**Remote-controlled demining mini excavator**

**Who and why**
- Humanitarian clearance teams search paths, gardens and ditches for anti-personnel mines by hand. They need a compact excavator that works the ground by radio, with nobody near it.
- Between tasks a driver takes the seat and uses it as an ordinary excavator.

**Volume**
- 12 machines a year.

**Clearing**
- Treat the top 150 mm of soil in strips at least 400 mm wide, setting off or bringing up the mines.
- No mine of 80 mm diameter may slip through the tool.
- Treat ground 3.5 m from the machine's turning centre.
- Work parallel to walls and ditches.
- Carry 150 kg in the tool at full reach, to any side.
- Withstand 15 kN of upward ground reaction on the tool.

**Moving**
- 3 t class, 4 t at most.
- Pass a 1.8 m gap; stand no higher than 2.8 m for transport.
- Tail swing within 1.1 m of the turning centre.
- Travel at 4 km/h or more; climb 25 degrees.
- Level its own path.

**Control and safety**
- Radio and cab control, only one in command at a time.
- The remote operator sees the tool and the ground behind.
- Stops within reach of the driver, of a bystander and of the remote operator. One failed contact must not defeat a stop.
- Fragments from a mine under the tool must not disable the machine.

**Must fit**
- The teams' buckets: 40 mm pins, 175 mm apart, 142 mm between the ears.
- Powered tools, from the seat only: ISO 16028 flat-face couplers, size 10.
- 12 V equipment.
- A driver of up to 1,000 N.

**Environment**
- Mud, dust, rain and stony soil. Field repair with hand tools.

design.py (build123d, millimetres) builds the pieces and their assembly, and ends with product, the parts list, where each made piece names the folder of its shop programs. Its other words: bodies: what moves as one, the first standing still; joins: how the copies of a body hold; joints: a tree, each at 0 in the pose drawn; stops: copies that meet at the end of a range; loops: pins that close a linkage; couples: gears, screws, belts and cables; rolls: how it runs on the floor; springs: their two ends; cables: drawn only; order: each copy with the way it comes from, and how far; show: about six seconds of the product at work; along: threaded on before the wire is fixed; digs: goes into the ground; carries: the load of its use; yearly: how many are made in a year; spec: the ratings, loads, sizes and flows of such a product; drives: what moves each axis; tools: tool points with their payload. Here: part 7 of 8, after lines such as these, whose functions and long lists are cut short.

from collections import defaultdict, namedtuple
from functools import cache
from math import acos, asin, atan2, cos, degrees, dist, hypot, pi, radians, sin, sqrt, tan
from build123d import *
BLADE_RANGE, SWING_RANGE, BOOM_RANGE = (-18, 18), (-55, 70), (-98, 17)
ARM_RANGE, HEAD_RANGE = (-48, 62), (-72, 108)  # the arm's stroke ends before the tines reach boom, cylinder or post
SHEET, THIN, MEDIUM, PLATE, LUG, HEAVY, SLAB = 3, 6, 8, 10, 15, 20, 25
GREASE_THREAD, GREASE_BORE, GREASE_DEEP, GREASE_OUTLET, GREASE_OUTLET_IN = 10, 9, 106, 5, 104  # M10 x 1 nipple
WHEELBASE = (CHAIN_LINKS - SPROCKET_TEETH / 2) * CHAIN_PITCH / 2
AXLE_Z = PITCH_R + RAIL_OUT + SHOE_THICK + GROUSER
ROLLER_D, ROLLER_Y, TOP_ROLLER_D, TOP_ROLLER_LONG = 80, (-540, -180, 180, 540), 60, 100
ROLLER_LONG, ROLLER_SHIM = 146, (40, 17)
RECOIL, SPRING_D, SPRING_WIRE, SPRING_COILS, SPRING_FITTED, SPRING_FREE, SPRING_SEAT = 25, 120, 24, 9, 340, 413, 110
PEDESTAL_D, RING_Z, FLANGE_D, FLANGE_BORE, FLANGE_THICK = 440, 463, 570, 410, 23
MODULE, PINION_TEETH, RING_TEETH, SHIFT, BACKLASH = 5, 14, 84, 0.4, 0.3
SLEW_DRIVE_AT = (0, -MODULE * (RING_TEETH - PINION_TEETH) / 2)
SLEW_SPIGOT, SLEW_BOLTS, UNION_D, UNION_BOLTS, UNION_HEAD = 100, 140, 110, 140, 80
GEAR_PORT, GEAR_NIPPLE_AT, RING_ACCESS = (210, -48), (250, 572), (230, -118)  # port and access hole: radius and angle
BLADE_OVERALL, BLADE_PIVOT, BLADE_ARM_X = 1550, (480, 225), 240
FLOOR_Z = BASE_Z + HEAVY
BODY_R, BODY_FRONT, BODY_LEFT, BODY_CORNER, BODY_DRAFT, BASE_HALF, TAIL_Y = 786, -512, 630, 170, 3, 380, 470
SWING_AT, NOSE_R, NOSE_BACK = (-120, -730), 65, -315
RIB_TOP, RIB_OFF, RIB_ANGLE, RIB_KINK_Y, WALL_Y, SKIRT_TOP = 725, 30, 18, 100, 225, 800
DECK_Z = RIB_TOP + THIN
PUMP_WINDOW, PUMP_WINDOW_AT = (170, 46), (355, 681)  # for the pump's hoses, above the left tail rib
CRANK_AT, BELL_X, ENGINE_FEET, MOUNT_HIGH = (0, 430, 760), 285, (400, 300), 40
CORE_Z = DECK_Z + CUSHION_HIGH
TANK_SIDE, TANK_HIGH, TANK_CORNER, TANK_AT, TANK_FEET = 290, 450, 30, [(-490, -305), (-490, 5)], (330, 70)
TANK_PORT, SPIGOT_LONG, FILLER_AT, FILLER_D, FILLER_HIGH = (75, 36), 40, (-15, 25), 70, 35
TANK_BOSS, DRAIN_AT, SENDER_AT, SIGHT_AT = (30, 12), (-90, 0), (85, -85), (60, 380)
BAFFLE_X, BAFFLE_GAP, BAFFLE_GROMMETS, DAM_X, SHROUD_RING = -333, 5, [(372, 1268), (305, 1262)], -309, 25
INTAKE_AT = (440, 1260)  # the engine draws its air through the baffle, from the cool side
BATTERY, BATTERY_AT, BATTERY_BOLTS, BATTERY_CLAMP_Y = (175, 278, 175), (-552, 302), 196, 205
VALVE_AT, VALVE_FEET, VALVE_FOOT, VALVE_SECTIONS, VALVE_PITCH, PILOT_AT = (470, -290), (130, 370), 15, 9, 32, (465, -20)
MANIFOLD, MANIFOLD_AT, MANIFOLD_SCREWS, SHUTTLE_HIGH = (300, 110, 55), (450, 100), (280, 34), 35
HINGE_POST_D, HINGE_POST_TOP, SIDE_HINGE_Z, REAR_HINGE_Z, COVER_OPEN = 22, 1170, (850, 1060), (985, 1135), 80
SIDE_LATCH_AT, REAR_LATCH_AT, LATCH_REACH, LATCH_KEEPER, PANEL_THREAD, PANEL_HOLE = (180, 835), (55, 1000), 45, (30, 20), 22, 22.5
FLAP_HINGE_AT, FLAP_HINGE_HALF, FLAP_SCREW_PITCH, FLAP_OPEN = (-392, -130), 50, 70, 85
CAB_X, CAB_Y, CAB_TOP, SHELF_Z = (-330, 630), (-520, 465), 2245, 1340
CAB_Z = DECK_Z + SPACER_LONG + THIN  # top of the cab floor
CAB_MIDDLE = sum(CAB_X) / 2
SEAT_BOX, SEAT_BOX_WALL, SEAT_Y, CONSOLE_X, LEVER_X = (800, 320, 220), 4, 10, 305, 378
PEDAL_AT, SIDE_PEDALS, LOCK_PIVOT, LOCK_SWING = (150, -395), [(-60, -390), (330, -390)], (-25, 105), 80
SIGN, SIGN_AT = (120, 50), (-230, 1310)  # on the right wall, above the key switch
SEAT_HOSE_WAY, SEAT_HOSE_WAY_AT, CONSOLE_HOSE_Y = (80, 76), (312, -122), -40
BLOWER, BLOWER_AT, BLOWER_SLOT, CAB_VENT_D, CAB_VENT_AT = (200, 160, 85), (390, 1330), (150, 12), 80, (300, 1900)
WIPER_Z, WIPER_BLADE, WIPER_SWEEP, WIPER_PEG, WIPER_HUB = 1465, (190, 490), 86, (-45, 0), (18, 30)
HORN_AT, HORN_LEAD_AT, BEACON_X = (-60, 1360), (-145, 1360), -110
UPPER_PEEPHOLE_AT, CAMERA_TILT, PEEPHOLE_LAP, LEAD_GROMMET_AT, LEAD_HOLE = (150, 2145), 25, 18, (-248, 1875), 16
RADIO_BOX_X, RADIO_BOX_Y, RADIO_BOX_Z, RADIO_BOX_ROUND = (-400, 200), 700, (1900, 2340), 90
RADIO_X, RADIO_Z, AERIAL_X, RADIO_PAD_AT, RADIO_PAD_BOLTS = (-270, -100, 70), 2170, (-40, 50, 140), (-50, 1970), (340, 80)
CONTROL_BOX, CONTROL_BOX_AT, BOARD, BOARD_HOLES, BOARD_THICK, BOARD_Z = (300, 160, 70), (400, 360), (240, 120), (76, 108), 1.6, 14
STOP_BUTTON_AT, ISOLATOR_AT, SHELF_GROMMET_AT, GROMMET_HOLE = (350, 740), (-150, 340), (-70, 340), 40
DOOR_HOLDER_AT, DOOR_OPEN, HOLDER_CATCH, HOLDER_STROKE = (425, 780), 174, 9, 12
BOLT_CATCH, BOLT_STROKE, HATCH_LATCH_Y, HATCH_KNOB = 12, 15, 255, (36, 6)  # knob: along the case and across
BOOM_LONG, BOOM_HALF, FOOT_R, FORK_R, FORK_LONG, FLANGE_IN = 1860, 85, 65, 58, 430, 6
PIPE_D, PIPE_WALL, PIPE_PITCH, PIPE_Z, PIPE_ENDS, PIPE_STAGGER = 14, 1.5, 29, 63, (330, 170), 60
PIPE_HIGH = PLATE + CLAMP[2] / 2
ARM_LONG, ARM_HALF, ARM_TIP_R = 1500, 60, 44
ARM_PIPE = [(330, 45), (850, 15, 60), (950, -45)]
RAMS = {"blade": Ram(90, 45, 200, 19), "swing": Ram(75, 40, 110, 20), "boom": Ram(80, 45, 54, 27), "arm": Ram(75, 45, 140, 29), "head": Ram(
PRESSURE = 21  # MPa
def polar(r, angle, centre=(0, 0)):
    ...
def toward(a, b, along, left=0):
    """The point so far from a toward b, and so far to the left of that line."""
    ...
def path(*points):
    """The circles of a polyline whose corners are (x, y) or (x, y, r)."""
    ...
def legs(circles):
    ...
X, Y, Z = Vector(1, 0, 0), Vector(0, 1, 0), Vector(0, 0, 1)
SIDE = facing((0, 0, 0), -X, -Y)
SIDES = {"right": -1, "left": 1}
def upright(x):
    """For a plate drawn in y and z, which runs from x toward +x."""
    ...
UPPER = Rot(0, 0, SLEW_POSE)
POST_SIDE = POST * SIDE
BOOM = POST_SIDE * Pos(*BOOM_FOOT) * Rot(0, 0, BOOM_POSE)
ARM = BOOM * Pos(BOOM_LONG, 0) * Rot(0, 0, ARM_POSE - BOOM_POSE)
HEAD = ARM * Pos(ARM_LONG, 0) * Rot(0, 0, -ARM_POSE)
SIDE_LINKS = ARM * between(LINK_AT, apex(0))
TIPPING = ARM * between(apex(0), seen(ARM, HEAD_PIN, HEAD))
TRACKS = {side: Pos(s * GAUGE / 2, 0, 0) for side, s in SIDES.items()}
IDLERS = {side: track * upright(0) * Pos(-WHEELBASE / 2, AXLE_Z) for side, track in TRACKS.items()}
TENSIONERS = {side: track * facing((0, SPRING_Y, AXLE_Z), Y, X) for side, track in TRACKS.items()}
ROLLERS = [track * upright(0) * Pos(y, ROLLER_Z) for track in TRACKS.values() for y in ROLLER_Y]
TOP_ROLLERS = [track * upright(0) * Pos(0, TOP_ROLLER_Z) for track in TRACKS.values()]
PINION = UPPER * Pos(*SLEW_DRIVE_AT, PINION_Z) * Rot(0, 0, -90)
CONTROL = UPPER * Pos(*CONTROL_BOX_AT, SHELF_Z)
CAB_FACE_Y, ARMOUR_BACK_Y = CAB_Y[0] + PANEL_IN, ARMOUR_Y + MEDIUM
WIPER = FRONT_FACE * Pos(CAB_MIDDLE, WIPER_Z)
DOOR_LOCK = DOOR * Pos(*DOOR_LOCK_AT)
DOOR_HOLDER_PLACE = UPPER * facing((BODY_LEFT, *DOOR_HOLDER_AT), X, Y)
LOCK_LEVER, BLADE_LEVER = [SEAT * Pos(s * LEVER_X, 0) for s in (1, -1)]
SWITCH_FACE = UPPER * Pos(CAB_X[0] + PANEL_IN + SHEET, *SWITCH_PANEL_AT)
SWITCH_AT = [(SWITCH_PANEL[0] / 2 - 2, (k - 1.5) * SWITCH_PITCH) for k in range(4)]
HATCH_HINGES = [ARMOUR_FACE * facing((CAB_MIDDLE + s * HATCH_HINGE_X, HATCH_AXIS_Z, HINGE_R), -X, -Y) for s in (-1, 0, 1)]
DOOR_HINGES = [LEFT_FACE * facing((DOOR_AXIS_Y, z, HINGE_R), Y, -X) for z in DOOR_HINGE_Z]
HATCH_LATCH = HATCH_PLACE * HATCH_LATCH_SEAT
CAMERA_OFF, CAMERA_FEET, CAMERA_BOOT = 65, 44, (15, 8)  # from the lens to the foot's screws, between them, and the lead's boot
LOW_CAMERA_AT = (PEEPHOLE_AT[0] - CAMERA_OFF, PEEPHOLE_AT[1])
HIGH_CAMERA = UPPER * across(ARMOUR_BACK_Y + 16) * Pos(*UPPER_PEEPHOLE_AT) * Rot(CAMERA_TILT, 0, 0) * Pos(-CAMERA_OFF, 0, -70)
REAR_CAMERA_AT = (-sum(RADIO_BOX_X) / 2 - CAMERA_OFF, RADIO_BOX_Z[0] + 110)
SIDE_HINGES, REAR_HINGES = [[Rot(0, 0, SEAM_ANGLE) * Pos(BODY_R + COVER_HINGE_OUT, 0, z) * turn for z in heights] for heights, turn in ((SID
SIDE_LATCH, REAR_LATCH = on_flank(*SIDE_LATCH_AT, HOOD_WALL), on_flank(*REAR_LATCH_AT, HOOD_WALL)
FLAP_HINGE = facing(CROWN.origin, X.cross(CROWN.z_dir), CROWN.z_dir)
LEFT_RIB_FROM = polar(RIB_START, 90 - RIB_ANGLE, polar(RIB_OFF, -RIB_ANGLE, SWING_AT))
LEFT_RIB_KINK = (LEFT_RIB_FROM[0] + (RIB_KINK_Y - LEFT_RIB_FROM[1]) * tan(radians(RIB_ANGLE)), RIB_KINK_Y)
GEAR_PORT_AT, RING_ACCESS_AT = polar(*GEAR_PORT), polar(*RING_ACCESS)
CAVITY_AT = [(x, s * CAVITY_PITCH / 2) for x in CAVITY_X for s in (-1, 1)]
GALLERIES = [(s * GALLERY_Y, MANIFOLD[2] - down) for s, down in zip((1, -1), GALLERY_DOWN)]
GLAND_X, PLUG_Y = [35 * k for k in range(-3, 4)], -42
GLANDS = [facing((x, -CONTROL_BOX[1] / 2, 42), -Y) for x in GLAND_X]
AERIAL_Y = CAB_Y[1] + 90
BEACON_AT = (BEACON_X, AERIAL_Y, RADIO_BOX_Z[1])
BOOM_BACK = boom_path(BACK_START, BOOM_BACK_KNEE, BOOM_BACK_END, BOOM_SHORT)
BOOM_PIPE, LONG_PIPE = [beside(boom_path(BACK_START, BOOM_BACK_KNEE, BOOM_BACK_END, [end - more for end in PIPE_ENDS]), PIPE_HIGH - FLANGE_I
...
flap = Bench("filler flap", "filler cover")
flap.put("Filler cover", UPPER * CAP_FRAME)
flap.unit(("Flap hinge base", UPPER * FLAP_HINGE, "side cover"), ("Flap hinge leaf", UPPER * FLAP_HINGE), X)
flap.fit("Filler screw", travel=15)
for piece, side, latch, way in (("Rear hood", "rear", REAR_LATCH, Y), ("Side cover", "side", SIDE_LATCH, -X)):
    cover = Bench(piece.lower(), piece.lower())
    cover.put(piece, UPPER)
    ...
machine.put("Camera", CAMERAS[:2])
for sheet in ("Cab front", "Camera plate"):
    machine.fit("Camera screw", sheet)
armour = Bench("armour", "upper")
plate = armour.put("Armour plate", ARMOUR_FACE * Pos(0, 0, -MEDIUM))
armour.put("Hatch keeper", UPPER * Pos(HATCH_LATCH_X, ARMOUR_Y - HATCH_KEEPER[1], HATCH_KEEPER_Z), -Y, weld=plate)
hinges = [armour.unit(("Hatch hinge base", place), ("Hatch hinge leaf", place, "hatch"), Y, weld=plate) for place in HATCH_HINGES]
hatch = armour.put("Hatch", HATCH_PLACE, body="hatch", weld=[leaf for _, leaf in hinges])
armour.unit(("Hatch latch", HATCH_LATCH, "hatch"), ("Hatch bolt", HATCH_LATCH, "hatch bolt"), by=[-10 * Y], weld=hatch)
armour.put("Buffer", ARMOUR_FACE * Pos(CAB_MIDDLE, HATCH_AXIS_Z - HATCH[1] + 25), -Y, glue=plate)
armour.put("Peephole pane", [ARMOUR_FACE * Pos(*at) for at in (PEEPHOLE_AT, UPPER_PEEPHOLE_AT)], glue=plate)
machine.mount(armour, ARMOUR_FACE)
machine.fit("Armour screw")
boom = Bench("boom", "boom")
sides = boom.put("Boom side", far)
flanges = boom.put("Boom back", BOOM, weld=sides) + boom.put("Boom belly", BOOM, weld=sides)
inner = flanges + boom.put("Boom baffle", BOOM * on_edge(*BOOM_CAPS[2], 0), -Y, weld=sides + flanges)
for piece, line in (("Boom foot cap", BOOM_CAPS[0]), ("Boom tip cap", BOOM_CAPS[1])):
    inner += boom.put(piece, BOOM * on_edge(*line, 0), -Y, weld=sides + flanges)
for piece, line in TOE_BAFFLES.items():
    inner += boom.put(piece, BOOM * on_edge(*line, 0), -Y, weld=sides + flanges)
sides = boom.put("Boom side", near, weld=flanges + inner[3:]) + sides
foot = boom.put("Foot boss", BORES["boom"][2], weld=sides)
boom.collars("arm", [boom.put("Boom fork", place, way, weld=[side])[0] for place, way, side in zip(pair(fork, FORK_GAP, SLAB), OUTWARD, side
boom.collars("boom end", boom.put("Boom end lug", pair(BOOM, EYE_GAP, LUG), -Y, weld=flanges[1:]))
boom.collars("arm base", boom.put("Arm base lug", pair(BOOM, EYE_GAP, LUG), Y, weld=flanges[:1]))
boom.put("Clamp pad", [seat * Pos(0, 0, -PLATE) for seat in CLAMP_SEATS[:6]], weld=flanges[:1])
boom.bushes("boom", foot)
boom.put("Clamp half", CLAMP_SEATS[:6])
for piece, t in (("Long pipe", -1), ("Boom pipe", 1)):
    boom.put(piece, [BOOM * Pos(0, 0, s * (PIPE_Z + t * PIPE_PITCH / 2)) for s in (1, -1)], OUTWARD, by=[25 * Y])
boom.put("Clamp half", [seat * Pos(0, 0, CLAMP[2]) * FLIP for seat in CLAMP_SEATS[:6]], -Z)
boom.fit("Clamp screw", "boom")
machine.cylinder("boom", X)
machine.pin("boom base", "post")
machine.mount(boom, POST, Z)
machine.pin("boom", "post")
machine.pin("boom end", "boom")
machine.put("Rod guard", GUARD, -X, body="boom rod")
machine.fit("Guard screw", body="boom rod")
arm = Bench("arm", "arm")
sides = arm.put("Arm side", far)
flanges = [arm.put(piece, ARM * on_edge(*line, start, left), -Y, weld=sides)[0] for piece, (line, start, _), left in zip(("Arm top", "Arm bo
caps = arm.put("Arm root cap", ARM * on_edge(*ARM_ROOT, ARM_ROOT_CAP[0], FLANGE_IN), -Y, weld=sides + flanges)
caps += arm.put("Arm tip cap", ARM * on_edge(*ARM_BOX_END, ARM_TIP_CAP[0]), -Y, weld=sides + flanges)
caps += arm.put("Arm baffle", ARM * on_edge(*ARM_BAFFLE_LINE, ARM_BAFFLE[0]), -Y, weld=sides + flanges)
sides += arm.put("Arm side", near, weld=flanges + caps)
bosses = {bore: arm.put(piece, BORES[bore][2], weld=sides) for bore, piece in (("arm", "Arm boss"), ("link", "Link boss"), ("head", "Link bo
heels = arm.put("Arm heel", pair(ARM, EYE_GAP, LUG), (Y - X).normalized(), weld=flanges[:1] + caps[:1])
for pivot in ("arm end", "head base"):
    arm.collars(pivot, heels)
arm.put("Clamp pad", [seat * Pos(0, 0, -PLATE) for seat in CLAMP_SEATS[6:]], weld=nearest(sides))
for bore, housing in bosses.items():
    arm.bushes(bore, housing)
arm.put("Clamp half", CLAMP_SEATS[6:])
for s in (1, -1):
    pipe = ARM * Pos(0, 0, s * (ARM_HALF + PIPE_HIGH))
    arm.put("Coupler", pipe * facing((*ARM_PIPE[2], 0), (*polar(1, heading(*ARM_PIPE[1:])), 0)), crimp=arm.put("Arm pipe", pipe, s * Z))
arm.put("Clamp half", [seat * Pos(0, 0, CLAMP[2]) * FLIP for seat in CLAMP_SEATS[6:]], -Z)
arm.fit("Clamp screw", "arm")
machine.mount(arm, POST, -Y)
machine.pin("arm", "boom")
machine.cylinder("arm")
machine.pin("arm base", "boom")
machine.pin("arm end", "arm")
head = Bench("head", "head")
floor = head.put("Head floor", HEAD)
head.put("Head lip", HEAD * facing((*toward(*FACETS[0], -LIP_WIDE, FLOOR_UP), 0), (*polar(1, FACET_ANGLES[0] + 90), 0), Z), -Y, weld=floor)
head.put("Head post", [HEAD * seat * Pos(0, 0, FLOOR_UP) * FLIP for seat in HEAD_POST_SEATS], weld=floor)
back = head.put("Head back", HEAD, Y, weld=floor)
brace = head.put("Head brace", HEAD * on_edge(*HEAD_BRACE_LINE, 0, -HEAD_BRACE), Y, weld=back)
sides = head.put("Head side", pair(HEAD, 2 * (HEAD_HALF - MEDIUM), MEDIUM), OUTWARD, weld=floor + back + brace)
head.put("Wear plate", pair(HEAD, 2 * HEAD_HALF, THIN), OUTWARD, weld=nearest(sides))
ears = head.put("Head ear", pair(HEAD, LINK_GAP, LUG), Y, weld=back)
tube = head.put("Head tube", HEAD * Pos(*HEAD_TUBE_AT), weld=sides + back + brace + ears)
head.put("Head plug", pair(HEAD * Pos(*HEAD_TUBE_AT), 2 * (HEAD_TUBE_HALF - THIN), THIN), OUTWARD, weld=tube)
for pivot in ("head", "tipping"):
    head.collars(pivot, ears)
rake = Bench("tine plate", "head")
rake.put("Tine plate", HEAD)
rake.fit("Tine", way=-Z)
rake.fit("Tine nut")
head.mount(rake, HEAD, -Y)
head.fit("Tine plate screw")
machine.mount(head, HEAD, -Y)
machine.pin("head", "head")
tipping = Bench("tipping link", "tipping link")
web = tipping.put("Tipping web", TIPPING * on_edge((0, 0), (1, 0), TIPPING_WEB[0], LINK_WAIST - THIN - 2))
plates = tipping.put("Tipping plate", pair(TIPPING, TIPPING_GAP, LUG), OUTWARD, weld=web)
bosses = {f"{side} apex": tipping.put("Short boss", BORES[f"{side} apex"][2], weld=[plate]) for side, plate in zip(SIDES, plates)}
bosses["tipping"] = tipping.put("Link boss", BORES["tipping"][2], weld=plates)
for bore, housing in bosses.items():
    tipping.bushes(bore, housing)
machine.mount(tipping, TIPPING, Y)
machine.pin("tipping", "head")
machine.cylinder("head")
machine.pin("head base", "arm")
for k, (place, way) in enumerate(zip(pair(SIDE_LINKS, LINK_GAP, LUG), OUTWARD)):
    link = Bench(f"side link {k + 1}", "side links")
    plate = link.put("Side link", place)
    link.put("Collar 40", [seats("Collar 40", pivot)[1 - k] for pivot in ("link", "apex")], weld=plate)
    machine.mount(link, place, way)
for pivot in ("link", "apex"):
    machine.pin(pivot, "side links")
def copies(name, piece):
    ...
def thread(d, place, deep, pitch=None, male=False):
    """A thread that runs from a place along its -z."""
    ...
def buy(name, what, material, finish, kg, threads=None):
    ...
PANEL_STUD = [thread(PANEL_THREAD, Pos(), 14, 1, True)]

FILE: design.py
buy("Sign", f"self-adhesive sign {SIGN[0]} x {SIGN[1]} x 1: no mine clearing from the seat", "aluminium", "white paint", 0.016)
buy("Beacon", "low amber LED beacon 12 V 6 W, IP67, M22 stud", "PC", "#e89a1c plastic", 0.18, PANEL_STUD)
buy("Horn", "disc horn 12 V 18 W, 108 dB, M8 stud", "steel", "black paint", 0.25, [thread(8, Pos(), 14, male=True)])
buy("Blower", "cab fresh-air blower 12 V 50 W, 120 m3/h, with dust filter, switch and demister nozzle", "steel", "black paint", 2.2)
buy("Cab vent", "cab air outlet 80 with non-return flap, bonded flange", "ASA", "black plastic", 0.06)
WIPER_NAME = "self-parking worm-geared wiper motor 12 V 25 W with switch, 86 degrees"
buy("Wiper motor", WIPER_NAME, "zinc", "black paint", 1, [thread(PANEL_THREAD, (0, 0, 11), 14, 1, True)])
buy("Wiper spindle", WIPER_NAME, "steel", "zinc steel", 0.05, [thread(8, (0, 0, WIPER_END), WIPER_STUD + 1, male=True)])
buy("Wiper arm", "sprung wiper arm with 300 blade", "steel", "black paint", 0.2)
buy("Throttle dial", "sealed potentiometer 22, 5 kilohm, with knob", "PA6", "black plastic", 0.04, PANEL_STUD)
for name in ("Stop button nut", "Panel nut"):
    buy(name, "panel nut M22 x 1", "PA6", "black plastic", 0.004, [thread(PANEL_THREAD, (0, 0, 6), 6, 1)])


# ================================================================ Joints and drives
def joint(name, on, moves, place, kind="hinge", axis=Z, **words):
    return {"name": name, "type": kind, "on": on, "moves": moves, "at": point(place), "axis": along(place, axis), **words}


def loop(bodies, place):
    return {"between": bodies, "at": point(place), "axis": along(place, Z)}


RAM_LINKS = {"blade": ("lower frame", "blade"), "swing": ("upper", "post"), "boom": ("post", "boom"), "arm": ("boom", "arm"), "head": ("arm", "side links")}
RANGES = {"blade": BLADE_RANGE, "swing": SWING_RANGE, "boom": BOOM_RANGE, "arm": ARM_RANGE, "head": HEAD_RANGE}
STROKE_SECONDS = {"blade": 2.5, "swing": 5.5, "boom": 2.8, "arm": 2.8, "head": 2.5}
joints = [
    joint("slew", "lower frame", "upper", UPPER * Pos(0, 0, RING_Z)),
    joint("swing", "upper", "post", PIVOTS["swing"][1], range=list(SWING_RANGE)),
    # The boom reaches its full depth with the blade behind it; over the blade it comes down on that 9 degrees sooner.
    joint("boom", "post", "boom", BOOM, range=list(BOOM_RANGE), after={"slew": 180}),
    joint("arm", "boom", "arm", ARM, range=list(ARM_RANGE)),
    joint("head", "arm", "head", HEAD, range=list(HEAD_RANGE)),
    joint("blade", "lower frame", "blade", SIDE * Pos(*BLADE_PIVOT), range=list(BLADE_RANGE)),
    joint("pinion", "upper", "pinion", PINION),
    joint("side links", "arm", "side links", SIDE_LINKS),
    joint("tipping link", "side links", "tipping link", TIPPING),
    # The lock's bolt holds the door shut, and the holder's bolt holds it open.
    joint("door", "upper", "door", DOOR_HINGES[0], range=[0, DOOR_OPEN], holds_by=["Door bolt-1", "Left wall-1"], after={"door bolt": BOLT_STROKE, "holder bolt": HOLDER_STROKE}),
    joint("holder bolt", "upper", "holder bolt", DOOR_HOLDER_PLACE, "slide", -Y, range=[0, HOLDER_STROKE]),
    joint("door bolt", "door", "door bolt", DOOR_LOCK, "slide", X, range=[0, BOLT_STROKE]),
    # The hatch's bolt holds it open in the keeper and shut behind the window's edge; between them its three hinges of 15 N m bear its 29 N m.
    joint("hatch", "upper", "hatch", HATCH_HINGES[0], range=[0, 180], holds_by=["Hatch bolt-1", "Hatch keeper-1"], after={"boom": -30, "hatch bolt": BOLT_STROKE}),
    joint("hatch bolt", "hatch", "hatch bolt", HATCH_LATCH, "slide", -Y, range=[0, BOLT_STROKE]),
    joint("rear hood", "upper", "rear hood", UPPER * REAR_HINGES[0], axis=-Z, range=[0, COVER_OPEN], holds_by=["Latch cam-1", "Latch keeper-1"], after={"rear latch": 90}),
    joint("side cover", "upper", "side cover", UPPER * SIDE_HINGES[0], axis=-Z, range=[0, COVER_OPEN], holds_by=["Latch cam-2", "Right skirt-1"], after={"side latch": 90}),
    joint("rear latch", "rear hood", "rear latch", UPPER * REAR_LATCH, range=[0, 90], holds_by=["Latch cam-1", "Latch body-1"]),
    joint("side latch", "side cover", "side latch", UPPER * SIDE_LATCH, range=[0, 90], holds_by=["Latch cam-2", "Latch body-2"]),
    joint("filler cover", "side cover", "filler cover", UPPER * FLAP_HINGE, axis=-Z, range=[0, FLAP_OPEN], holds_by=["Flap hinge leaf-1", "Flap hinge base-1"]),
    joint("lock lever", "upper", "lock lever", LOCK_LEVER * Pos(0, *LOCK_PIVOT), axis=X, range=[0, LOCK_SWING], holds_by=["Lock lever-1", "Lock case-1"]),
    joint("wiper", "upper", "wiper", WIPER, axis=-Z, range=[0, WIPER_SWEEP], holds_by=["Wiper spindle-1", "Wiper motor-1"]),
    *[joint(f"roller {k + 1}", "lower frame", f"roller {k + 1}", place) for k, place in enumerate(ROLLERS)],
]
loops = [loop(["tipping link", "head"], PIVOTS["tipping"][1])]
couples = [{"follows": "pinion", "drive": "slew", "ratio": -RING_TEETH / PINION_TEETH, "between": ["Pinion-1", "Inner ring-1"]}]
stops = [
    {"joint": "door", "at": 0, "between": ["Door-1", "Door seal-1"]},
    {"joint": "door", "at": DOOR_OPEN, "between": ["Door-1", "Door holder-1"]},
    {"joint": "hatch", "at": 0, "between": ["Hatch-1", "Buffer-1"]},
    {"joint": "hatch", "at": 180, "between": ["Hatch-1", "Armour plate-1"]},
    *[{"joint": f"{leaf.lower()} bolt", "at": at, "between": [f"{leaf} bolt-1", f"{leaf} {case}-1"]} for leaf, case in (("Door", "lock"), ("Hatch", "latch")) for at in (0, BOLT_STROKE)],
    *[{"joint": "holder bolt", "at": at, "between": ["Holder bolt-1", "Door holder-1"]} for at in (0, HOLDER_STROKE)],
    *[{"joint": "lock lever", "at": at, "between": ["Lock lever-1", "Lock case-1"]} for at in (0, LOCK_SWING)],
    *[{"joint": "wiper", "at": at, "between": ["Wiper spindle-1", "Wiper motor-1"]} for at in (0, WIPER_SWEEP)],
    *[{"joint": f"{side} latch", "at": at, "between": [f"Latch cam-{k}", f"Latch body-{k}"]} for k, side in enumerate(("rear", "side"), 1) for at in (0, 90)],
    {"joint": "side cover", "at": 0, "between": ["Side cover-1", "Right skirt-1"]},
    {"joint": "side cover", "at": COVER_OPEN, "between": ["Cover hinge leaf-1", "Cover hinge base-1"]},
    {"joint": "rear hood", "at": 0, "between": ["Rear hood-1", "Upper weight-1"]},
    {"joint": "rear hood", "at": COVER_OPEN, "between": ["Cover hinge leaf-3", "Cover hinge base-3"]},
    {"joint": "filler cover", "at": FLAP_OPEN, "between": ["Flap hinge leaf-1", "Flap hinge base-1"]},
]
TRAVEL = 600
springs = []
drives = [{"joint": "slew", "by": ["Slew motor-1", "Slew shaft-1"], "rated": 6000, "peak": 7000, "speed": 54, "brake": True}]
for k, side in enumerate(SIDES, 1):
    axle = TRACKS[side] * upright(0) * Pos(WHEELBASE / 2, AXLE_Z)
    joints += [
        joint(f"{side} track", "lower frame", f"{side} track", axle),
        joint(f"{side} recoil", "lower frame", f"{side} yoke", TENSIONERS[side], "slide", range=[0, RECOIL]),
        joint(f"{side} idler", f"{side} yoke", f"{side} idler", IDLERS[side]),
        joint(f"{side} top roller", "lower frame", f"{side} top roller", TOP_ROLLERS[k - 1]),
    ]
    couples.append({"follows": f"{side} idler", "drive": f"{side} track", "between": [f"Idler-{k}", f"Sprocket-{k}"], "belt": f"Track-{k}"})
    stops += [{"joint": f"{side} recoil", "at": at, "between": [f"Yoke head-{k}", f"{piece}-{k}"]} for at, piece in ((0, "Recoil nut"), (RECOIL, "Adjuster"))]
    springs.append({"copy": f"Recoil spring-{k}", "from": ["lower frame", point(TENSIONERS[side] * Pos(0, 0, SPRING_FITTED))], "to": [f"{side} yoke", point(TENSIONERS[side])]})
    drives.append({"joint": f"{side} track", "by": [f"Drive case-{k}", f"Drive hub-{k}"], "rated": 2500, "peak": 2900, "speed": 420, "brake": True})  # torque in low gear, 4.5 km/h in high
for name, (carrier, driven) in RAM_LINKS.items():
    joints += [joint(f"{name} barrel", carrier, f"{name} barrel", RAM_BASES[name]), joint(f"{name} rod", f"{name} barrel", f"{name} rod", RAM_BASES[name], "slide", X)]
    loops.append(loop([f"{name} rod", driven], RAM_ENDS[name]))
    # A cylinder's torque changes with its lever. Rated is the mean of a stroke at full pressure on the rod's side, peak that on the piston's;
    # at its worst angle each gives 1.2 times what weight and payload ask. Closed spools are the brakes and the stroke's ends the stops
    ram, sweep_angle = RAMS[name], RANGES[name][1] - RANGES[name][0]
    rated, peak = [round(PRESSURE * pi / 4 * area * ram_stroke(name) / radians(sweep_angle) / 1000, -2) for area in (ram.bore**2 - ram.rod**2, ram.bore**2)]
    drives.append({"joint": name, "by": [f"{name.capitalize()} {part}-1" for part in ("barrel", "rod")], "rated": rated, "peak": peak, "speed": round(sweep_angle / STROKE_SECONDS[name]), "brake": True})


# ================================================================ Hoses and cables
# Their end fittings, clips, lugs and spiral guards are left off
def run(body, frame, *points):
    return [(body, (frame * Pos(*p)).position) for p in points]


def aboard(*points):
    return run("upper", UPPER, *points)


def line(d, *runs, finish="black rubber"):
    way = [stop for part in runs for stop in part]
    steps = [(b[1] - a[1]).normalized() for a, b in zip(way, way[1:])]
    headings = [steps[0], *[(a + b).normalized() for a, b in zip(steps, steps[1:])], steps[-1]]
    cables.append({"d": d, "finish": finish, "through": [[body, [round(c, 1) for c in p], [round(c, 3) for c in h]] for (body, p), h in zip(way, headings)]})


def from_valve(spool, port):
    """A work port of the main valve. Its spools, from the front: boom, arm, head, spare, swing, slew, right and left track, blade."""
    (x, z), y = VALVE_PORTS[port], VALVE_AT[1] + VALVE_Y[spool]
    return aboard((VALVE_AT[0] + x - 16, y, FLOOR_Z + z), (VALVE_AT[0] - 110, y, FLOOR_Z + z))


def to_ram(name, side):
    """Into the port on that side of a cylinder's cap, from its base."""
    x, _, z = ram_port(name, side)
    return run(f"{name} barrel", RAM_BASES[name], (x - 95, 0, z + side * 32), (x - 32, 0, z + side * 34), (x, 0, z))


def through_rib(window, along_rib, z):
    return aboard(*[(*toward(LEFT_RIB_FROM, LEFT_RIB_KINK, RIB_WINDOWS[window] + along_rib, left), z) for left in (-60, 5)])


def on_pipe(pipe, end, z):
    """At one end of a steel pipe, leading away from it."""
    a, b = legs(pipe)[0] if end == 0 else legs(pipe)[-1][::-1]
    return (*a, z), (*toward(a, b, -50), z)


def from_gland(gland):
    """From its plug out through a gland of the control box."""
    x = GLAND_X[gland]
    return run("upper", CONTROL, (x, PLUG_Y, BOARD_Z + 16), (x, -60, 41), (x, -70, 42), (x, -100, 42), (x, -106, 42))


def along_shelf(gland, z):
    """From a gland toward the right side, behind the seat's back, at that height."""
    x, (_, y, level) = CONTROL_BOX_AT[0] + GLAND_X[gland], (UPPER.inverse() * CONTROL * GLANDS[gland]).position
    return from_gland(gland) + aboard((x - 12, y - 50, (2 * level + z) / 3), (x - 42, WALL_Y - 4, z), (x - 90, WALL_Y - 4, z), (120, WALL_Y - 2, z))


def down_from(gland):
    """From a gland over the shelf's edge."""
    x = CONTROL_BOX_AT[0] + GLAND_X[gland]
    return from_gland(gland) + aboard((x, 225, SHELF_Z + 29), (x, 212, SHELF_Z - 5), (x + 3, 211, SHELF_Z - 40))


def loom_way(name):
    """Down through its bore in the floor's seal."""
    x, y, _ = LOOM_LINES[name]
    return aboard(*[(LOOM_WAY_AT[0] + x, LOOM_WAY_AT[1] + y, CAB_Z + z) for z in (20, 5, -10, -16)])


def baffle_way(grommet, y, z):
    """Through a grommet of the baffle toward the engine, so far from its middle."""
    return [(BAFFLE_X + x, BAFFLE_GROMMETS[grommet][0] + y, BAFFLE_GROMMETS[grommet][1] + z) for x in (-16, 20)]


def shelf_way(name):
    """Up through its bore in the shelf's seal."""
    x, y, _ = SHELF_LINES[name]
    return [(SHELF_GROMMET_AT[0] + x, SHELF_GROMMET_AT[1] + y, SHELF_Z + z) for z in (-18, -8, 4, 8)]


cables = []
SERVICE, PRESSURE_HOSE, RETURN_HOSE, SUCTION_HOSE, PILOT_HOSE, SMALL_HOSE, INTAKE_HOSE = 16, 20, 30, 62, 8, 13, 58  # outside diameters
UNDER_CAB = (RIB_TOP + CAB_Z) / 2
TAIL_OUT = TANK_SIDE / 2 - 2 * SHEET + SPIGOT_LONG
(FUEL_OUT, FUEL_BACK), (OIL_OUT, OIL_BACK) = [[(x + s * TAIL_OUT, y - s * TANK_PORT[0], DECK_Z + THIN + TANK_PORT[1]) for s in (1, -1)] for x, y in TANK_AT]

# Oil: tank, pump, main valve, cooler, return filter and tank
line(SUCTION_HOSE, aboard(OIL_OUT, (-270, -69, 773), (-130, -20, 770), (60, 95, UNDER_CAB), (209, 142, UNDER_CAB), (340, 196, UNDER_CAB), (394, 320, 765), (395, 348, 765)))

for k, (y, x) in enumerate(PUMP_PORTS):
    x, y, z = BELL_X + x, CRANK_AT[1] + y, CRANK_AT[2] - PUMP_PORT
    lane = (PUMP_WINDOW_AT[0] + 32 * (k - 1.5), WALL_Y + PLATE / 2, PUMP_WINDOW_AT[1])
    start = aboard((x, y, z), (x, y - 2, z - 18), (x, y - 24, z - 54), (x - 3 * k, y - 72, 620), (lane[0] + 22, 280, lane[2] - 19), lane)
    if k < 3:
        line(PRESSURE_HOSE, start, aboard((248 + 16 * k, 140, 672 + 16 * k), (235 + 18 * k, 0, 664 + 18 * k), (280, -110, 600 + 22 * k), (360, -132, 576 + 22 * k), (408, -132, 576 + 22 * k)))
    else:
        line(12, start, aboard((350, 178, 708), (298, 120, 718), (305, 10, 650), (355, -20, 600), (395, -20, 600)))
line(RETURN_HOSE, aboard((408, -448, 598), (330, -460, 605), (240, -440, 740), (120, -320, UNDER_CAB), (-120, -290, UNDER_CAB), (-215, -200, 718), (-225, -40, 715), (-235, 70, 735), (-305, 152, 762), (-385, 184, 795), (-421, 245, 837), (-424, 274, CORE_Z + COOLER_PORTS[0])))
line(RETURN_HOSE, aboard((-424, 274, CORE_Z + COOLER_PORTS[1]), (-425, 250, 1188), (-452, 190, 1212), (-490, 140, 1238), (-503, 104, 1245), (-505, 90, 1246)))

# Boom, arm, head and spare services rise behind the post in a loop, which the lowered and swung boom draws out; head and spare go on in the boom's pipes
for spool in range(4):
    for port, s in enumerate((1, -1)):
        x, y = HOSE_WAY_AT[0] - s * (9 + 18 * (spool // 2)), HOSE_WAY_AT[1] + 4 - 18 * (spool % 2)
        z = s * (PIPE_Z + (spool - 2.5) * PIPE_PITCH)
        lane = (190, VALVE_AT[1] + VALVE_Y[0] + 10 + 24 * spool, 640 + 32 * port)
        start = from_valve(spool, port) + aboard(lane) + through_rib(0, 24 * spool - 36, 625 + 32 * port) + aboard((x + 8, y + 58, 648), (x, y + 5, 705), (x, y, 790))
        if spool == 0:
            line(SERVICE, start, run("post", POST_SIDE, (-115, 900, s * 45), (-20, 925, s * 66), (90, 880, s * 86)), run("boom barrel", RAM_BASES["boom"], (120, 25, s * 88), (82, 5, s * 86), ram_port("boom", s)))
            continue
        slack = aboard((x - s * 35, CAB_Y[0] - 40, 850), (SWING_AT[0] - z - s * 115, CAB_Y[0] - 22, 950), (SWING_AT[0] - z - s * 50, CAB_Y[0] - 40, 1060)) + run("post", POST_SIDE, (-75, 1085, z), (-5, 1110, z))
        if spool == 1:
            back = [(*p, s * 24) for leg in legs(BOOM_PIPE)[:1] for p in leg]
            line(SERVICE, start, slack, run("boom", BOOM, *back, (*polar(385, 105, BOOM_BACK[1]), s * 45), (870, 765, s * 85), (975, 790, s * 100)), to_ram("arm", s))
        else:
            line(SERVICE, start, slack, run("boom", BOOM, *on_pipe((LONG_PIPE, BOOM_PIPE)[spool - 2], 0, z)[::-1]))
for s in (1, -1):
    inner, outer = [run("boom", BOOM, *on_pipe(pipe, 1, s * (PIPE_Z + t * PIPE_PITCH / 2))) for pipe, t in ((LONG_PIPE, -1), (BOOM_PIPE, 1))]
    line(SERVICE, inner, run("boom", BOOM, (BOOM_LONG - 70, 215, s * 85)), run("arm", ARM, (-50, 255, s * 105), (130, 300, s * 100)), to_ram("head", s))
    line(SERVICE, outer, run("boom", BOOM, (BOOM_LONG - 120, 205, s * 105)), run("arm", ARM, (-40, 150, s * 110), (170, 105, s * 88), *on_pipe(path(*ARM_PIPE), 0, s * (ARM_HALF + PIPE_HIGH))[::-1]))

# Swing and slew, and through the rotary union the tracks and the blade
for port, s in enumerate((1, -1)):
    x, _, z = ram_port("swing", s)
    line(SERVICE, from_valve(4, port), through_rib(1, -55, 620 + 40 * port), aboard((70, 40, 700), (-20, 85, 690), (-100, 90, 660 - 30 * port), (-230, 90, 660 - 30 * port)),
         run("swing barrel", RAM_BASES["swing"], (x - 15, 110, 0.9 * z), (x, 45, z + s * 6), (x, 9, z - s * 7)))
    y = SLEW_DRIVE_AT[1] - s * 19
    line(SERVICE, from_valve(5, port), aboard((220, y - 25, 735), (130, y, FLOOR_Z + 195), (52, y, FLOOR_Z + 195)))
    for k in range(3):
        line(SERVICE, from_valve(6 + k, port), through_rib(1, 24 * k - 10, 620 + 32 * port), aboard((80, 22 * k - 26, 620 + 32 * port), (UNION_HEAD / 2, 24 * k - 24, 620 + 32 * port)))
    for side, t in SIDES.items():
        y, z = WHEELBASE / 2 + s * 26, TRAVEL_HOSE_AT[1] + s * 12
        line(SERVICE, run("lower frame", Pos(), (t * 39, 39, z), (t * 90, 95, z), (t * (TRAVEL_HOSE_AT[0] - s * 15), 370, z), (t * (260 - s * 15), 620, 270), (t * 320, y - 25, AXLE_Z), (t * 375, y, AXLE_Z), (t * 406, y, AXLE_Z)))
    x, z = -s * BLADE_HOSE_AT[0], BLADE_HOSE_AT[1]
    line(SERVICE, run("lower frame", Pos(), (-s * 25, -49, z), (-s * 55, -110, z), (x, -330, z), (x, -420, z - 5), (x, -520, z - 30)), to_ram("blade", s))

# Leak oil of the travel motors, through the union, and of the slew motor goes straight to the tank
for t in SIDES.values():
    line(SMALL_HOSE, run("lower frame", Pos(), (t * 18, 52, 300), (t * 60, 130, 305), (t * 168, 370, TRAVEL_HOSE_AT[1] + 14), (t * 215, 620, 305), (t * 310, WHEELBASE / 2 - 25, AXLE_Z + 38), (t * 380, WHEELBASE / 2, AXLE_Z + 36), (t * 420, WHEELBASE / 2, AXLE_Z + 36)))
drain_tee = (-120, 80, 735)
line(SMALL_HOSE, aboard((-UNION_HEAD / 2, 0, 650), (-80, 5, 662), (-105, 35, 705), drain_tee, (-200, 120, 772), (-290, 130, 786), (-335, 146, 794), (-368, 163, 835), (-405, 168, 915), (-480, 166, 985), (-650, 162, 975), (-715, 120, 880), (-730, 85, 815), (-705, 80, 777), OIL_BACK))
line(SMALL_HOSE, aboard((-40, SLEW_DRIVE_AT[1], 740), (-85, -165, 738), (-118, -100, 722), (-124, 10, 715), drain_tee))

# Pilot oil: the unit's tank line to the main valve, and supply and return of the levers by way of the shuttle block
line(12, aboard((PILOT_AT[0] + 35, -53, 595), (PILOT_AT[0] + 35, -118, 595)))
for s in (-1, 1):
    line(10, aboard((PILOT_AT[0] + 30 * s, 13, 575), (PILOT_AT[0] + 30 * s, MANIFOLD_AT[1] - MANIFOLD[1] / 2, 575)))
# Supply and return of the manifold; from the levers to the shuttle block, and from there to both ends of eight spools
for k, (y, z) in enumerate(GALLERIES):
    y, z = MANIFOLD_AT[1] + y, FLOOR_Z + SHUTTLE_HIGH + z
    line(12, aboard((395, -40 + 44 * k, 585), (345, -38 + 40 * k, 585 + 20 * k), (265 + 5 * k, -8, z - 8), (222 + 8 * k, y - 45 + 12 * k, z), (238 + 4 * k, y - 10, z), (268, y, z), (277, y, z)))
for s in (-1, 1):
    for spool, (x, z) in zip((8, 7, 6, 5, 4, 2, 1, 0), SHUTTLE_PORTS):
        x, y, cap = MANIFOLD_AT[0] + s * x, VALVE_AT[1] + VALVE_Y[spool], VALVE_AT[0] + s * 118
        line(PILOT_HOSE, aboard((x, 37, FLOOR_Z + z), (x, 10, FLOOR_Z + z), (cap + s * 20, -70, FLOOR_Z + z), (cap + s * 23, y + 45, 580), (cap + s * 20, y + 12, 592), (cap, y, 595)))
# Each console's six hoses run in one sleeve, and so do those of the travel levers, the blade lever and each pedal, but for the spare pedal's two to its spool
SEAT_Z, BLOCK_REAR = CAB_Z + SEAT_BOX[2], MANIFOLD_AT[1] + MANIFOLD[1] / 2
right_x, left_x, y = CAB_MIDDLE - CONSOLE_X, CAB_MIDDLE + CONSOLE_X, SEAT_Y + CONSOLE_HOSE_Y
sleeves = {
    "right console": [(right_x, y, SEAT_Z), (right_x + 2, y, SEAT_Z - 25), (right_x + 80, y, 935), (360, y, 930), (465, 60, 928), (472, 135, 922), (472, 182, 890)],
    "left console": [(left_x, SEAT_Y + 120, SEAT_Z + 90), (left_x + 4, 172, SEAT_Z + 74), (left_x + 20, 197, 1040), (left_x + 44, 196, 920)],
}
for name, way in sleeves.items():
    x = LOOM_WAY_AT[0] + LOOM_LINES[name][0]
    line(24, aboard(*way), loom_way(name), aboard((x, 208, 680), (x, 208, 625), (x, 186, 580), (x, BLOCK_REAR, 568)))
x = CAB_MIDDLE - LEVER_X
inside = aboard((x, SEAT_Y, SEAT_Z), (x + 1, SEAT_Y, SEAT_Z - 30), (x + 70, SEAT_Y, 920), (350, SEAT_Y, 915), (440, 80, 915), (450, 145, 912), (451, 186, 880))
line(SMALL_HOSE, inside, loom_way("blade lever"), aboard((448, 205, 680), (446, 200, 605), (445, 178, 572), (445, BLOCK_REAR, 568)))
line(20, aboard((*PEDAL_AT, CAB_Z), (PEDAL_AT[0] + 3, PEDAL_AT[1] + 3, 790), (185, -362, 750), (240, -280, 740), (282, -120, 735), (290, -20, 690), (262, 25, 595), (258, 85, 566), (280, 118, 564), (300, 122, 564)))
(x, y), (spare_x, spare_y) = SIDE_PEDALS
line(SMALL_HOSE, aboard((x, y, CAB_Z), (x + 3, y + 3, 795), (x + 25, y + 22, 775), (20, -335, 793), (170, -230, 785), (225, -60, 745), (212, 10, 640), (222, 50, 575), (262, 90, 585), (285, 96, 578), (300, 96, 577)))
line(SMALL_HOSE, aboard((spare_x, spare_y, CAB_Z), (spare_x + 2, spare_y + 2, 790), (360, -350, 752), (440, -200, 735), (478, -110, 690), (482, -76, 625), (482, -62, 597), (482, -53, 592)))
for s in (-1, 1):
    y, cap = VALVE_AT[1] + VALVE_Y[3], VALVE_AT[0] + s * 118
    over = [(328, -345, 720)] if s < 0 else [(365, -385, 760), (540, -350, 745), (603, -340, 715)]
    line(PILOT_HOSE, aboard((spare_x + s * 9, spare_y - 8, CAB_Z), (spare_x + s * 10, spare_y - 7, 790), *over, (cap + s * 26, y - 16, 660), (cap + s * 22, y - 6, 610), (cap, y, 595)))

# Grease for the slew gear, from the nipple under the armour's lower edge
(x, y), (nipple_x, z) = GEAR_PORT_AT, GEAR_NIPPLE_AT
line(PILOT_HOSE, aboard((nipple_x, BODY_FRONT + 24, z), (nipple_x, BODY_FRONT + 60, z), (x + 45, y - 100, z), (x + 2, y - 34, z), (x, y - 16, z)))

# Fuel, coolant and air
line(SMALL_HOSE, aboard(FUEL_OUT, (-290, -378, 773), (-262, -335, 770), (-265, -200, 735), (-272, -70, 722), (-268, 60, 705), (-238, 150, 712), (-236, 230, 742), (-248, 320, 662), (-250, 380, 646), (-250, 500, 642), (-244, 560, 648), (-150, 630, 760), (30, 605, 955), (81, 590, 965)))
line(SMALL_HOSE, aboard((109, 590, 965), (140, 594, 975), (150, 605, 1015), (100, 612, 1040), (20, 598, 1000), (-8, 582, 940), (-40, 578, 925)))
line(SMALL_HOSE, aboard((-110, 504, 1140), (-112, 500, 1185), (-170, 420, 1240), (-260, 322, 1262), *baffle_way(1, 5, 6)[::-1], (-450, 275, 1250), (-660, 170, 1120), (-715, 0, 1000), (-718, -170, 860), (-716, -218, 800), (-690, -229, 776), FUEL_BACK))
line(32, aboard((-300, 485, 1184), (-265, 488, 1183), (-200, 505, 1160), (-170, 508, 1120), (-168, 508, 1095)))
line(32, aboard((-300, 535, 757), (-235, 535, 757)))
line(8, aboard((-387, 335, 1225), (-408, 328, 1229), (-412, 305, 1242), (-385, 297, 1254), *baffle_way(1, -7, -6), (-100, 265, 1230), (250, 260, 1170), (340, 265, 1100), (490, 285, 1098), (532, 285, 1084), (540, 285, 1054)))
x = BAFFLE_X - SHEET + SPIGOT_LONG
line(INTAKE_HOSE, aboard((x, *INTAKE_AT), (x + 30, *INTAKE_AT), (-130, 520, 1256), (40, 610, 1250), (250, 605, 1245), (400, 570, 1228), (495, 495, 1208), (520, 425, 1200), (520, 407, 1200)))
line(50, aboard((310, 317, 1200), (255, 322, 1205), (125, 410, 1240), (62, 520, 1190), (58, 545, 1120), (58, 545, 1090)))

# Rails: 12 V from the 70 Ah battery, and from the 40 A alternator through a 50 A fusible link; 200 A to the starter through the isolator, whose key is in the cab;
#   30 A through its fused tap to J1 of the board, where F1 takes 20 A and F2 7.5 A for radios, cameras, horn, beacon and relay coils; its regulator makes 5 V, 0.1 A for the processor.
#   K1 and K2 in series switch the valve rail, 12 V, 15 A. Each coil has its own loop: key switch, both stop buttons, stop receiver, and Q19 or Q20.
# Every axis: two proportional valves of 1.2 A, driven by Q1 to Q16 through J2 (valve loom and its tails).
# One station at a time: the changeover relay K3, whose coil hangs on the key's "remote" contact, gives the valve rail to the cab or to the radio, never to both.
#   Cab: through the lowered lock lever to the levers' safety solenoid. Radio: through the raised lock lever and the empty seat's switch to the manifold's selector solenoid and Q18.
#   1.5 A each, J3 (pilot cable). The spring brakes of travel and slew close when their oil drops.
#   The key comes out at "remote" and is needed to switch the handset on, so nothing moves while its holder climbs out.
# Beacon, 0.5 A: straight from the key's "remote" contact, J6. Horn, 1.5 A, J7: by its button in the cab, or through Q23 by radio and for 3 s before each remote start or release.
# Blower, 4 A, and wiper, 2 A, each with its own switch: the isolator's 10 A tap (two-core cab supply cable).
# Fuel solenoid, 1 A, on the valve rail, so that a stop also stops the engine; start relay through Q17, glow relay through Q21, governor actuator, 2 A, through Q22;
#   speed, temperature, oil and fuel senders: J4 (engine cable). The fan is belt-driven.
# Key switch, throttle dial, horn button, lock lever, seat switch and the stop buttons inside and outside: J5 (cab cable and its tails).
# Command radio, stop receiver, video radio and rear camera, 2 A: J6 (radio cable). Front cameras, 0.5 A: J7 (camera cable).
POSITIVE, NEGATIVE = [(BATTERY_AT[0] + 50, BATTERY_AT[1] + y, DECK_Z + BATTERY[2] + 20) for y in (105, -40)]
line(12, aboard(POSITIVE, (-498, 404, 1000), (-478, 396, 1190), (-410, 382, 1264), *baffle_way(0, 7, -3), (-130, 358, 1272), (-84, 350, 1292), *shelf_way("battery"), (-88, 350, 1374), (-118, 351, 1382)), finish="red plastic")
line(12, aboard((-118, 329, 1382), (-88, 330, 1374), *shelf_way("starter")[::-1], (-72, 318, 1280), (-70, 255, 1190), (-80, 241, 1080), (-65, 243, 960), (10, 262, 880), (70, 280, 860)), finish="red plastic")
supply_end = (ISOLATOR_AT[0], ISOLATOR_AT[1] - 22, SHELF_Z + 30)
line(6, aboard(NEGATIVE, (-505, 275, 1000), (-485, 355, 1200), (-415, 370, 1274), *baffle_way(0, 0, 9), (-150, 330, 1285), (-70, 316, 1296), *shelf_way("return"), (-72, 312, 1366), (-120, 298, 1368), supply_end))
line(12, aboard(NEGATIVE, (-498, 272, 1000), (-476, 345, 1190), (-410, 362, 1262), *baffle_way(0, -7, -3), (-240, 368, 1235), (-170, 382, 1185), (-150, 390, 1155)))
line(8, aboard((-110, 292, 1025), (-85, 285, 1015), (0, 262, 930), (85, 270, 900), (95, 278, 884)), finish="red plastic")
line(12, along_shelf(0, SHELF_Z + 42), aboard((-20, 226, 1382), (-120, 245, 1376), (-148, 288, 1371), supply_end))
engine_tee = (-50, 400, 1250)
line(10, along_shelf(1, SHELF_Z + 22), aboard((30, 262, 1368), (-28, 318, 1390), (-55, 339, 1372), *shelf_way("engine")[::-1], (-57, 358, 1282), engine_tee, (-35, 500, 1190), (-38, 545, 1120), (-40, 545, 1090)))
x, y, z = TANK_AT[0][0] + SENDER_AT[0], TANK_AT[0][1] + SENDER_AT[1], DECK_Z + THIN + TANK_HIGH + TANK_BOSS[1] + 24
line(5, aboard((x, y, z), (x + 2, y + 6, z + 18), (x + 15, y + 50, z + 30), (-370, 0, 1245), (-380, 270, 1242), (-372, 305, 1248), *baffle_way(1, 6, -8), (-200, 335, 1250), engine_tee))
loom_end = (LOOM_WAY_AT[0] + 22, 180, 770)
line(12, down_from(4), aboard((480, 210, 1200), (514, 202, 1100)), loom_way("valves"), aboard(loom_end))
for x, y in CAVITY_AT:
    x, y, z = MANIFOLD_AT[0] + x, MANIFOLD_AT[1] + y, FLOOR_Z + SHUTTLE_HIGH + MANIFOLD[2] + 74
    line(4, aboard(loom_end, ((x + 2 * loom_end[0]) / 3, 150, 752), (x + 0.06 * (loom_end[0] - x), y + 8, z + 22), (x, y, z)))
line(8, down_from(5), aboard((505, 210, 1200), (531, 202, 1100)), loom_way("pilot unit"), aboard((534, 178, 778), (520, 60, 782), (450, -10, 755), (420, -20, 715), (417, -20, 685)))
cab_tee = (545, 214, 1200)
line(10, down_from(6), aboard(cab_tee))
line(6, aboard(cab_tee, (552, 190, 1140), (535, 110, 1095), (CAB_MIDDLE + LEVER_X, SEAT_Y + 50, 1090)))
line(6, aboard(cab_tee, (545, 217, 1100), (500, 217, 1000), (440, 214, 880)), loom_way("stop button"), aboard((424, 214, 760), (419, 238, 740), (440, 268, 725), (540, 340, 735), (BODY_LEFT - 45, *STOP_BUTTON_AT)))
panel_tee = (CAB_X[0] + 35, -100, 1120)
seat_tee = (400, 216, 1160)
line(8, aboard(cab_tee, (520, 216, 1168), seat_tee, (-150, 214, 1160), (-220, 211, 1158), (-280, 188, 1152), (-300, 120, 1135), panel_tee))
line(5, aboard(seat_tee, (386, 202, 1120), (376, 165, 1084), (350, 125, 1070), (CAB_MIDDLE + 170, 112, 1068)))
for at in SWITCH_AT:
    x, y, z = (UPPER.inverse() * SWITCH_FACE * Pos(*at, -45)).position
    line(5, aboard(panel_tee, (x - 3, y + 30, z - 62), (x, y + 3, z - 25), (x, y, z)))
radio_end = (RADIO_PAD_AT[0], 520, RADIO_PAD_AT[1] + 30)
line(10, along_shelf(2, SHELF_Z + 58), aboard((0, 232, 1410), (-190, 300, 1440), (-240, 395, 1520), (-240, 390, 1840), (-130, 385, 1965), (RADIO_PAD_AT[0], 430, RADIO_PAD_AT[1]), (RADIO_PAD_AT[0], 480, RADIO_PAD_AT[1]), radio_end))
for x, aerial in zip(RADIO_X, AERIAL_X):
    line(6, aboard(radio_end, ((x + radio_end[0]) / 2, 560, 2050), (x, 555, RADIO_Z - 58), (x, 530, RADIO_Z - 50)))
    line(5, aboard((x, 528, RADIO_Z + 50), (x, 550, RADIO_Z + 55), (aerial - 8, AERIAL_Y, 2290), (aerial, AERIAL_Y, RADIO_BOX_Z[1] - 12)))
x, z = -REAR_CAMERA_AT[0], REAR_CAMERA_AT[1]
line(6, aboard(radio_end, (x + 10, 600, z), (x, 660, z), (x, RADIO_BOX_Y - CAMERA_BOOT[1], z)))
x, y, z = BEACON_AT
line(5, aboard(radio_end, (x, y + 35, 2100), (x, y + 30, z - 90), (x, y + 2, z - 36), (x, y, z - 14)))
camera_end = (LEAD_GROMMET_AT[0], CAB_FACE_Y + 45, SHELF_Z)
line(8, along_shelf(3, SHELF_Z + 8), aboard((-200, 218, 1348), (-285, 170, 1350), (-300, 90, 1355), (-302, 0, 1355), (-300, -300, 1352), (-290, -400, 1348), camera_end))
x, z = LEAD_GROMMET_AT
line(6, aboard(camera_end, (x, CAB_FACE_Y + 25, 1450), (x, CAB_FACE_Y + 42, z - 40), (x, CAB_FACE_Y + 26, z - 3), (x, CAB_FACE_Y + 8, z), (x, CAB_FACE_Y - 6, z), (x, CAB_FACE_Y - 26, z + 25), (x + 10, CAB_FACE_Y - 14, 2030), (-100, CAB_FACE_Y + 5, 2125), (40, CAB_FACE_Y + 45, 2185)),
     run("upper", HIGH_CAMERA, (-14, 0, -CAMERA_BOOT[1] - 24), (0, 0, -CAMERA_BOOT[1] - 8), (0, 0, -CAMERA_BOOT[1])))
x, z = LOW_CAMERA_AT
line(6, aboard(camera_end, (-150, CAB_FACE_Y + 15, 1250), (x - 60, CAB_FACE_Y + 40, z + 12), (x - 6, CAB_FACE_Y + 28, z), (x, CAB_FACE_Y + CAMERA_BOOT[1], z)))
x, z = HORN_LEAD_AT
line(6, aboard(camera_end, (x - 40, CAB_FACE_Y + 40, z), (x - 4, CAB_FACE_Y + 22, z), (x, CAB_FACE_Y + 8, z), (x, CAB_FACE_Y - 4, z), (x + 18, CAB_FACE_Y - 22, z), (HORN_AT[0] - 28, CAB_FACE_Y - 18, z)))
screen_tee = (-60, CAB_FACE_Y + 30, WIPER_Z - 45)
line(7, aboard(supply_end, (-180, 290, 1372), (-280, 190, 1372), (-302, 90, 1372), (-302, -300, 1372), (-285, -430, 1385), (-210, CAB_FACE_Y + 32, 1410), screen_tee))
line(6, aboard(screen_tee), run("upper", WIPER, (-180, -8, -30), (-155, 0, -30)))
line(6, aboard(screen_tee, (60, CAB_FACE_Y + 12, 1400), (230, CAB_FACE_Y + 14, BLOWER_AT[1] + 10), (BLOWER_AT[0] - BLOWER[0] / 2, CAB_FACE_Y + 30, BLOWER_AT[1])))

first, last = legs(BOOM_PIPE)[0], legs(BOOM_PIPE)[-1][::-1]

mouths = [point(PLACE_OF["Boom pipe-1"] * Pos(*toward(*leg, 5))) for leg in (first, last)]
flows = [{"of": "oil", "bar": 10 * PRESSURE, "in": mouths[0], "out": mouths[1], "bore": 10}]


if __name__ == "__main__":
    assembly = Compound(children=[
        *copies("Centre top", make_centre_top()),  # Centre top
        *copies("Centre front", make_centre_front()),  # Centre front
        *copies("Centre rear", make_centre_rear()),  # Centre rear
        *copies("Centre bottom", make_centre_bottom()),  # Centre bottom
        *copies("Left frame half", make_left_frame_half()),  # Left frame half
        *copies("Right frame half", make_right_frame_half()),  # Right frame half
        *copies("Bulkhead", make_bulkhead()),  # Bulkhead
        *copies("Idler guide", make_idler_guide()),  # Idler guide
        *copies("Motor plate", make_motor_plate()),  # Motor plate
        *copies("Motor housing", make_motor_housing()),  # Motor housing
        *copies("Cheek rib", make_cheek_rib()),  # Cheek rib
        *copies("Cheek tie", make_cheek_tie()),  # Cheek tie
        *copies("Cross web", make_cross_web()),  # Cross web
        *copies("Side web", make_side_web()),  # Side web
        *copies("Roller bracket", make_roller_bracket()),  # Roller bracket
        *copies("Blade pivot lug", make_blade_pivot_lug()),  # Blade pivot lug
        *copies("Frame collar 40", make_collar_40()),  # Frame collar 40
        *copies("Pedestal", make_pedestal()),  # Pedestal
        *copies("Ring flange", make_ring_flange()),  # Ring flange
        *copies("Blade base lug", make_blade_base_lug()),  # Blade base lug
        *copies("Roller shaft", make_roller_shaft(ROLLER_LONG, 16)),  # Roller shaft
        *copies("Roller shell", make_roller_shell(ROLLER_D, ROLLER_LONG, 10)),  # Roller shell
        *copies("Roller shim", make_roller_shim()),  # Roller shim
        *copies("Roller screw", make_fastener(FASTENERS["Roller screw"])),  # Roller screw
        *copies("Top roller shaft", make_roller_shaft(TOP_ROLLER_LONG, 12)),  # Top roller shaft
        *copies("Top roller shell", make_roller_shell(TOP_ROLLER_D, TOP_ROLLER_LONG, 0)),  # Top roller shell
        *copies("Top roller screw", make_fastener(FASTENERS["Top roller screw"])),  # Top roller screw
        *copies("Idler", make_idler()),  # Idler
        *copies("Bush 40", make_bush_40()),  # Bush 40
        *copies("Dust seal 40", make_dust_seal(40)),  # Dust seal 40
        *copies("Yoke head", make_yoke_head()),  # Yoke head
        *copies("Yoke arm", make_yoke_arm()),  # Yoke arm
        *copies("Recoil spring", make_recoil_spring()),  # Recoil spring
        *copies("Adjuster", make_adjuster()),  # Adjuster
        *copies("Recoil nut", make_fastener(FASTENERS["Recoil nut"])),  # Recoil nut
        *copies("Plunger", make_plunger()),  # Plunger
        *copies("Plunger seal", make_plunger_seal()),  # Plunger seal
        *copies("Grease", make_grease()),  # Grease
        *copies("Tension valve", make_grease_nipple(GREASE_THREAD, 17, 12)),  # Tension valve
        *copies("Idler shaft", make_idler_shaft()),  # Idler shaft
        *copies("Idler screw", make_fastener(FASTENERS["Idler screw"])),  # Idler screw
        *copies("Plunger nut", make_fastener(FASTENERS["Plunger nut"])),  # Plunger nut
        *copies("Grease nipple", make_grease_nipple()),  # Grease nipple
        *copies("Drive case", make_drive_case()),  # Drive case
        *copies("Drive hub", make_drive_hub()),  # Drive hub
        *copies("Drive screw", make_fastener(FASTENERS["Drive screw"])),  # Drive screw
        *copies("Sprocket", make_sprocket()),  # Sprocket
        *copies("Sprocket screw", make_fastener(FASTENERS["Sprocket screw"])),  # Sprocket screw
        *copies("Track", make_track()),  # Track
        *copies("Union body", make_union_body()),  # Union body
        *copies("Union spindle", make_union_spindle()),  # Union spindle
        *copies("Union screw", make_fastener(FASTENERS["Union screw"])),  # Union screw
        *copies("Inner ring", make_inner_ring()),  # Inner ring
        *copies("Outer ring", make_outer_ring()),  # Outer ring
        *copies("Inner ring screw", make_fastener(FASTENERS["Inner ring screw"])),  # Inner ring screw
        *copies("Blade beam", make_blade_beam()),  # Blade beam
        *copies("Blade rib", make_blade_rib()),  # Blade rib
        *copies("Mouldboard", make_mouldboard()),  # Mouldboard
        *copies("Cutting edge", make_cutting_edge()),  # Cutting edge
        *copies("Blade end", make_blade_end()),  # Blade end
        *copies("Blade cheek", make_blade_cheek()),  # Blade cheek
        *copies("Push arm", make_push_arm()),  # Push arm
        *copies("Push arm cap", make_push_arm_cap()),  # Push arm cap
        *copies("Cross beam", make_cross_beam()),  # Cross beam
        *copies("Blade end lug", make_blade_end_lug()),  # Blade end lug
        *copies("Frame link boss", make_link_boss()),  # Frame link boss
        *copies("Link pin", make_link_pin()),  # Link pin
        *copies("Keeper screw 40", make_fastener(FASTENERS["Keeper screw 40"])),  # Keeper screw 40
        *copies("Keeper nut M8", make_fastener(FASTENERS["Keeper nut M8"])),  # Keeper nut M8
        *copies("Blade barrel", make_barrel("blade")),  # Blade barrel
        *copies("Blade rod", make_rod("blade")),  # Blade rod
        *copies("Short pin", make_short_pin()),  # Short pin
        *copies("Base plate", make_base_plate()),  # Base plate
        *copies("Right floor", make_right_floor()),  # Right floor
        *copies("Left floor", make_left_floor()),  # Left floor
        *copies("Swing boss", make_swing_boss()),  # Swing boss
        *copies("Cross wall", make_cross_wall()),  # Cross wall
        *copies("Right rib", make_right_rib()),  # Right rib
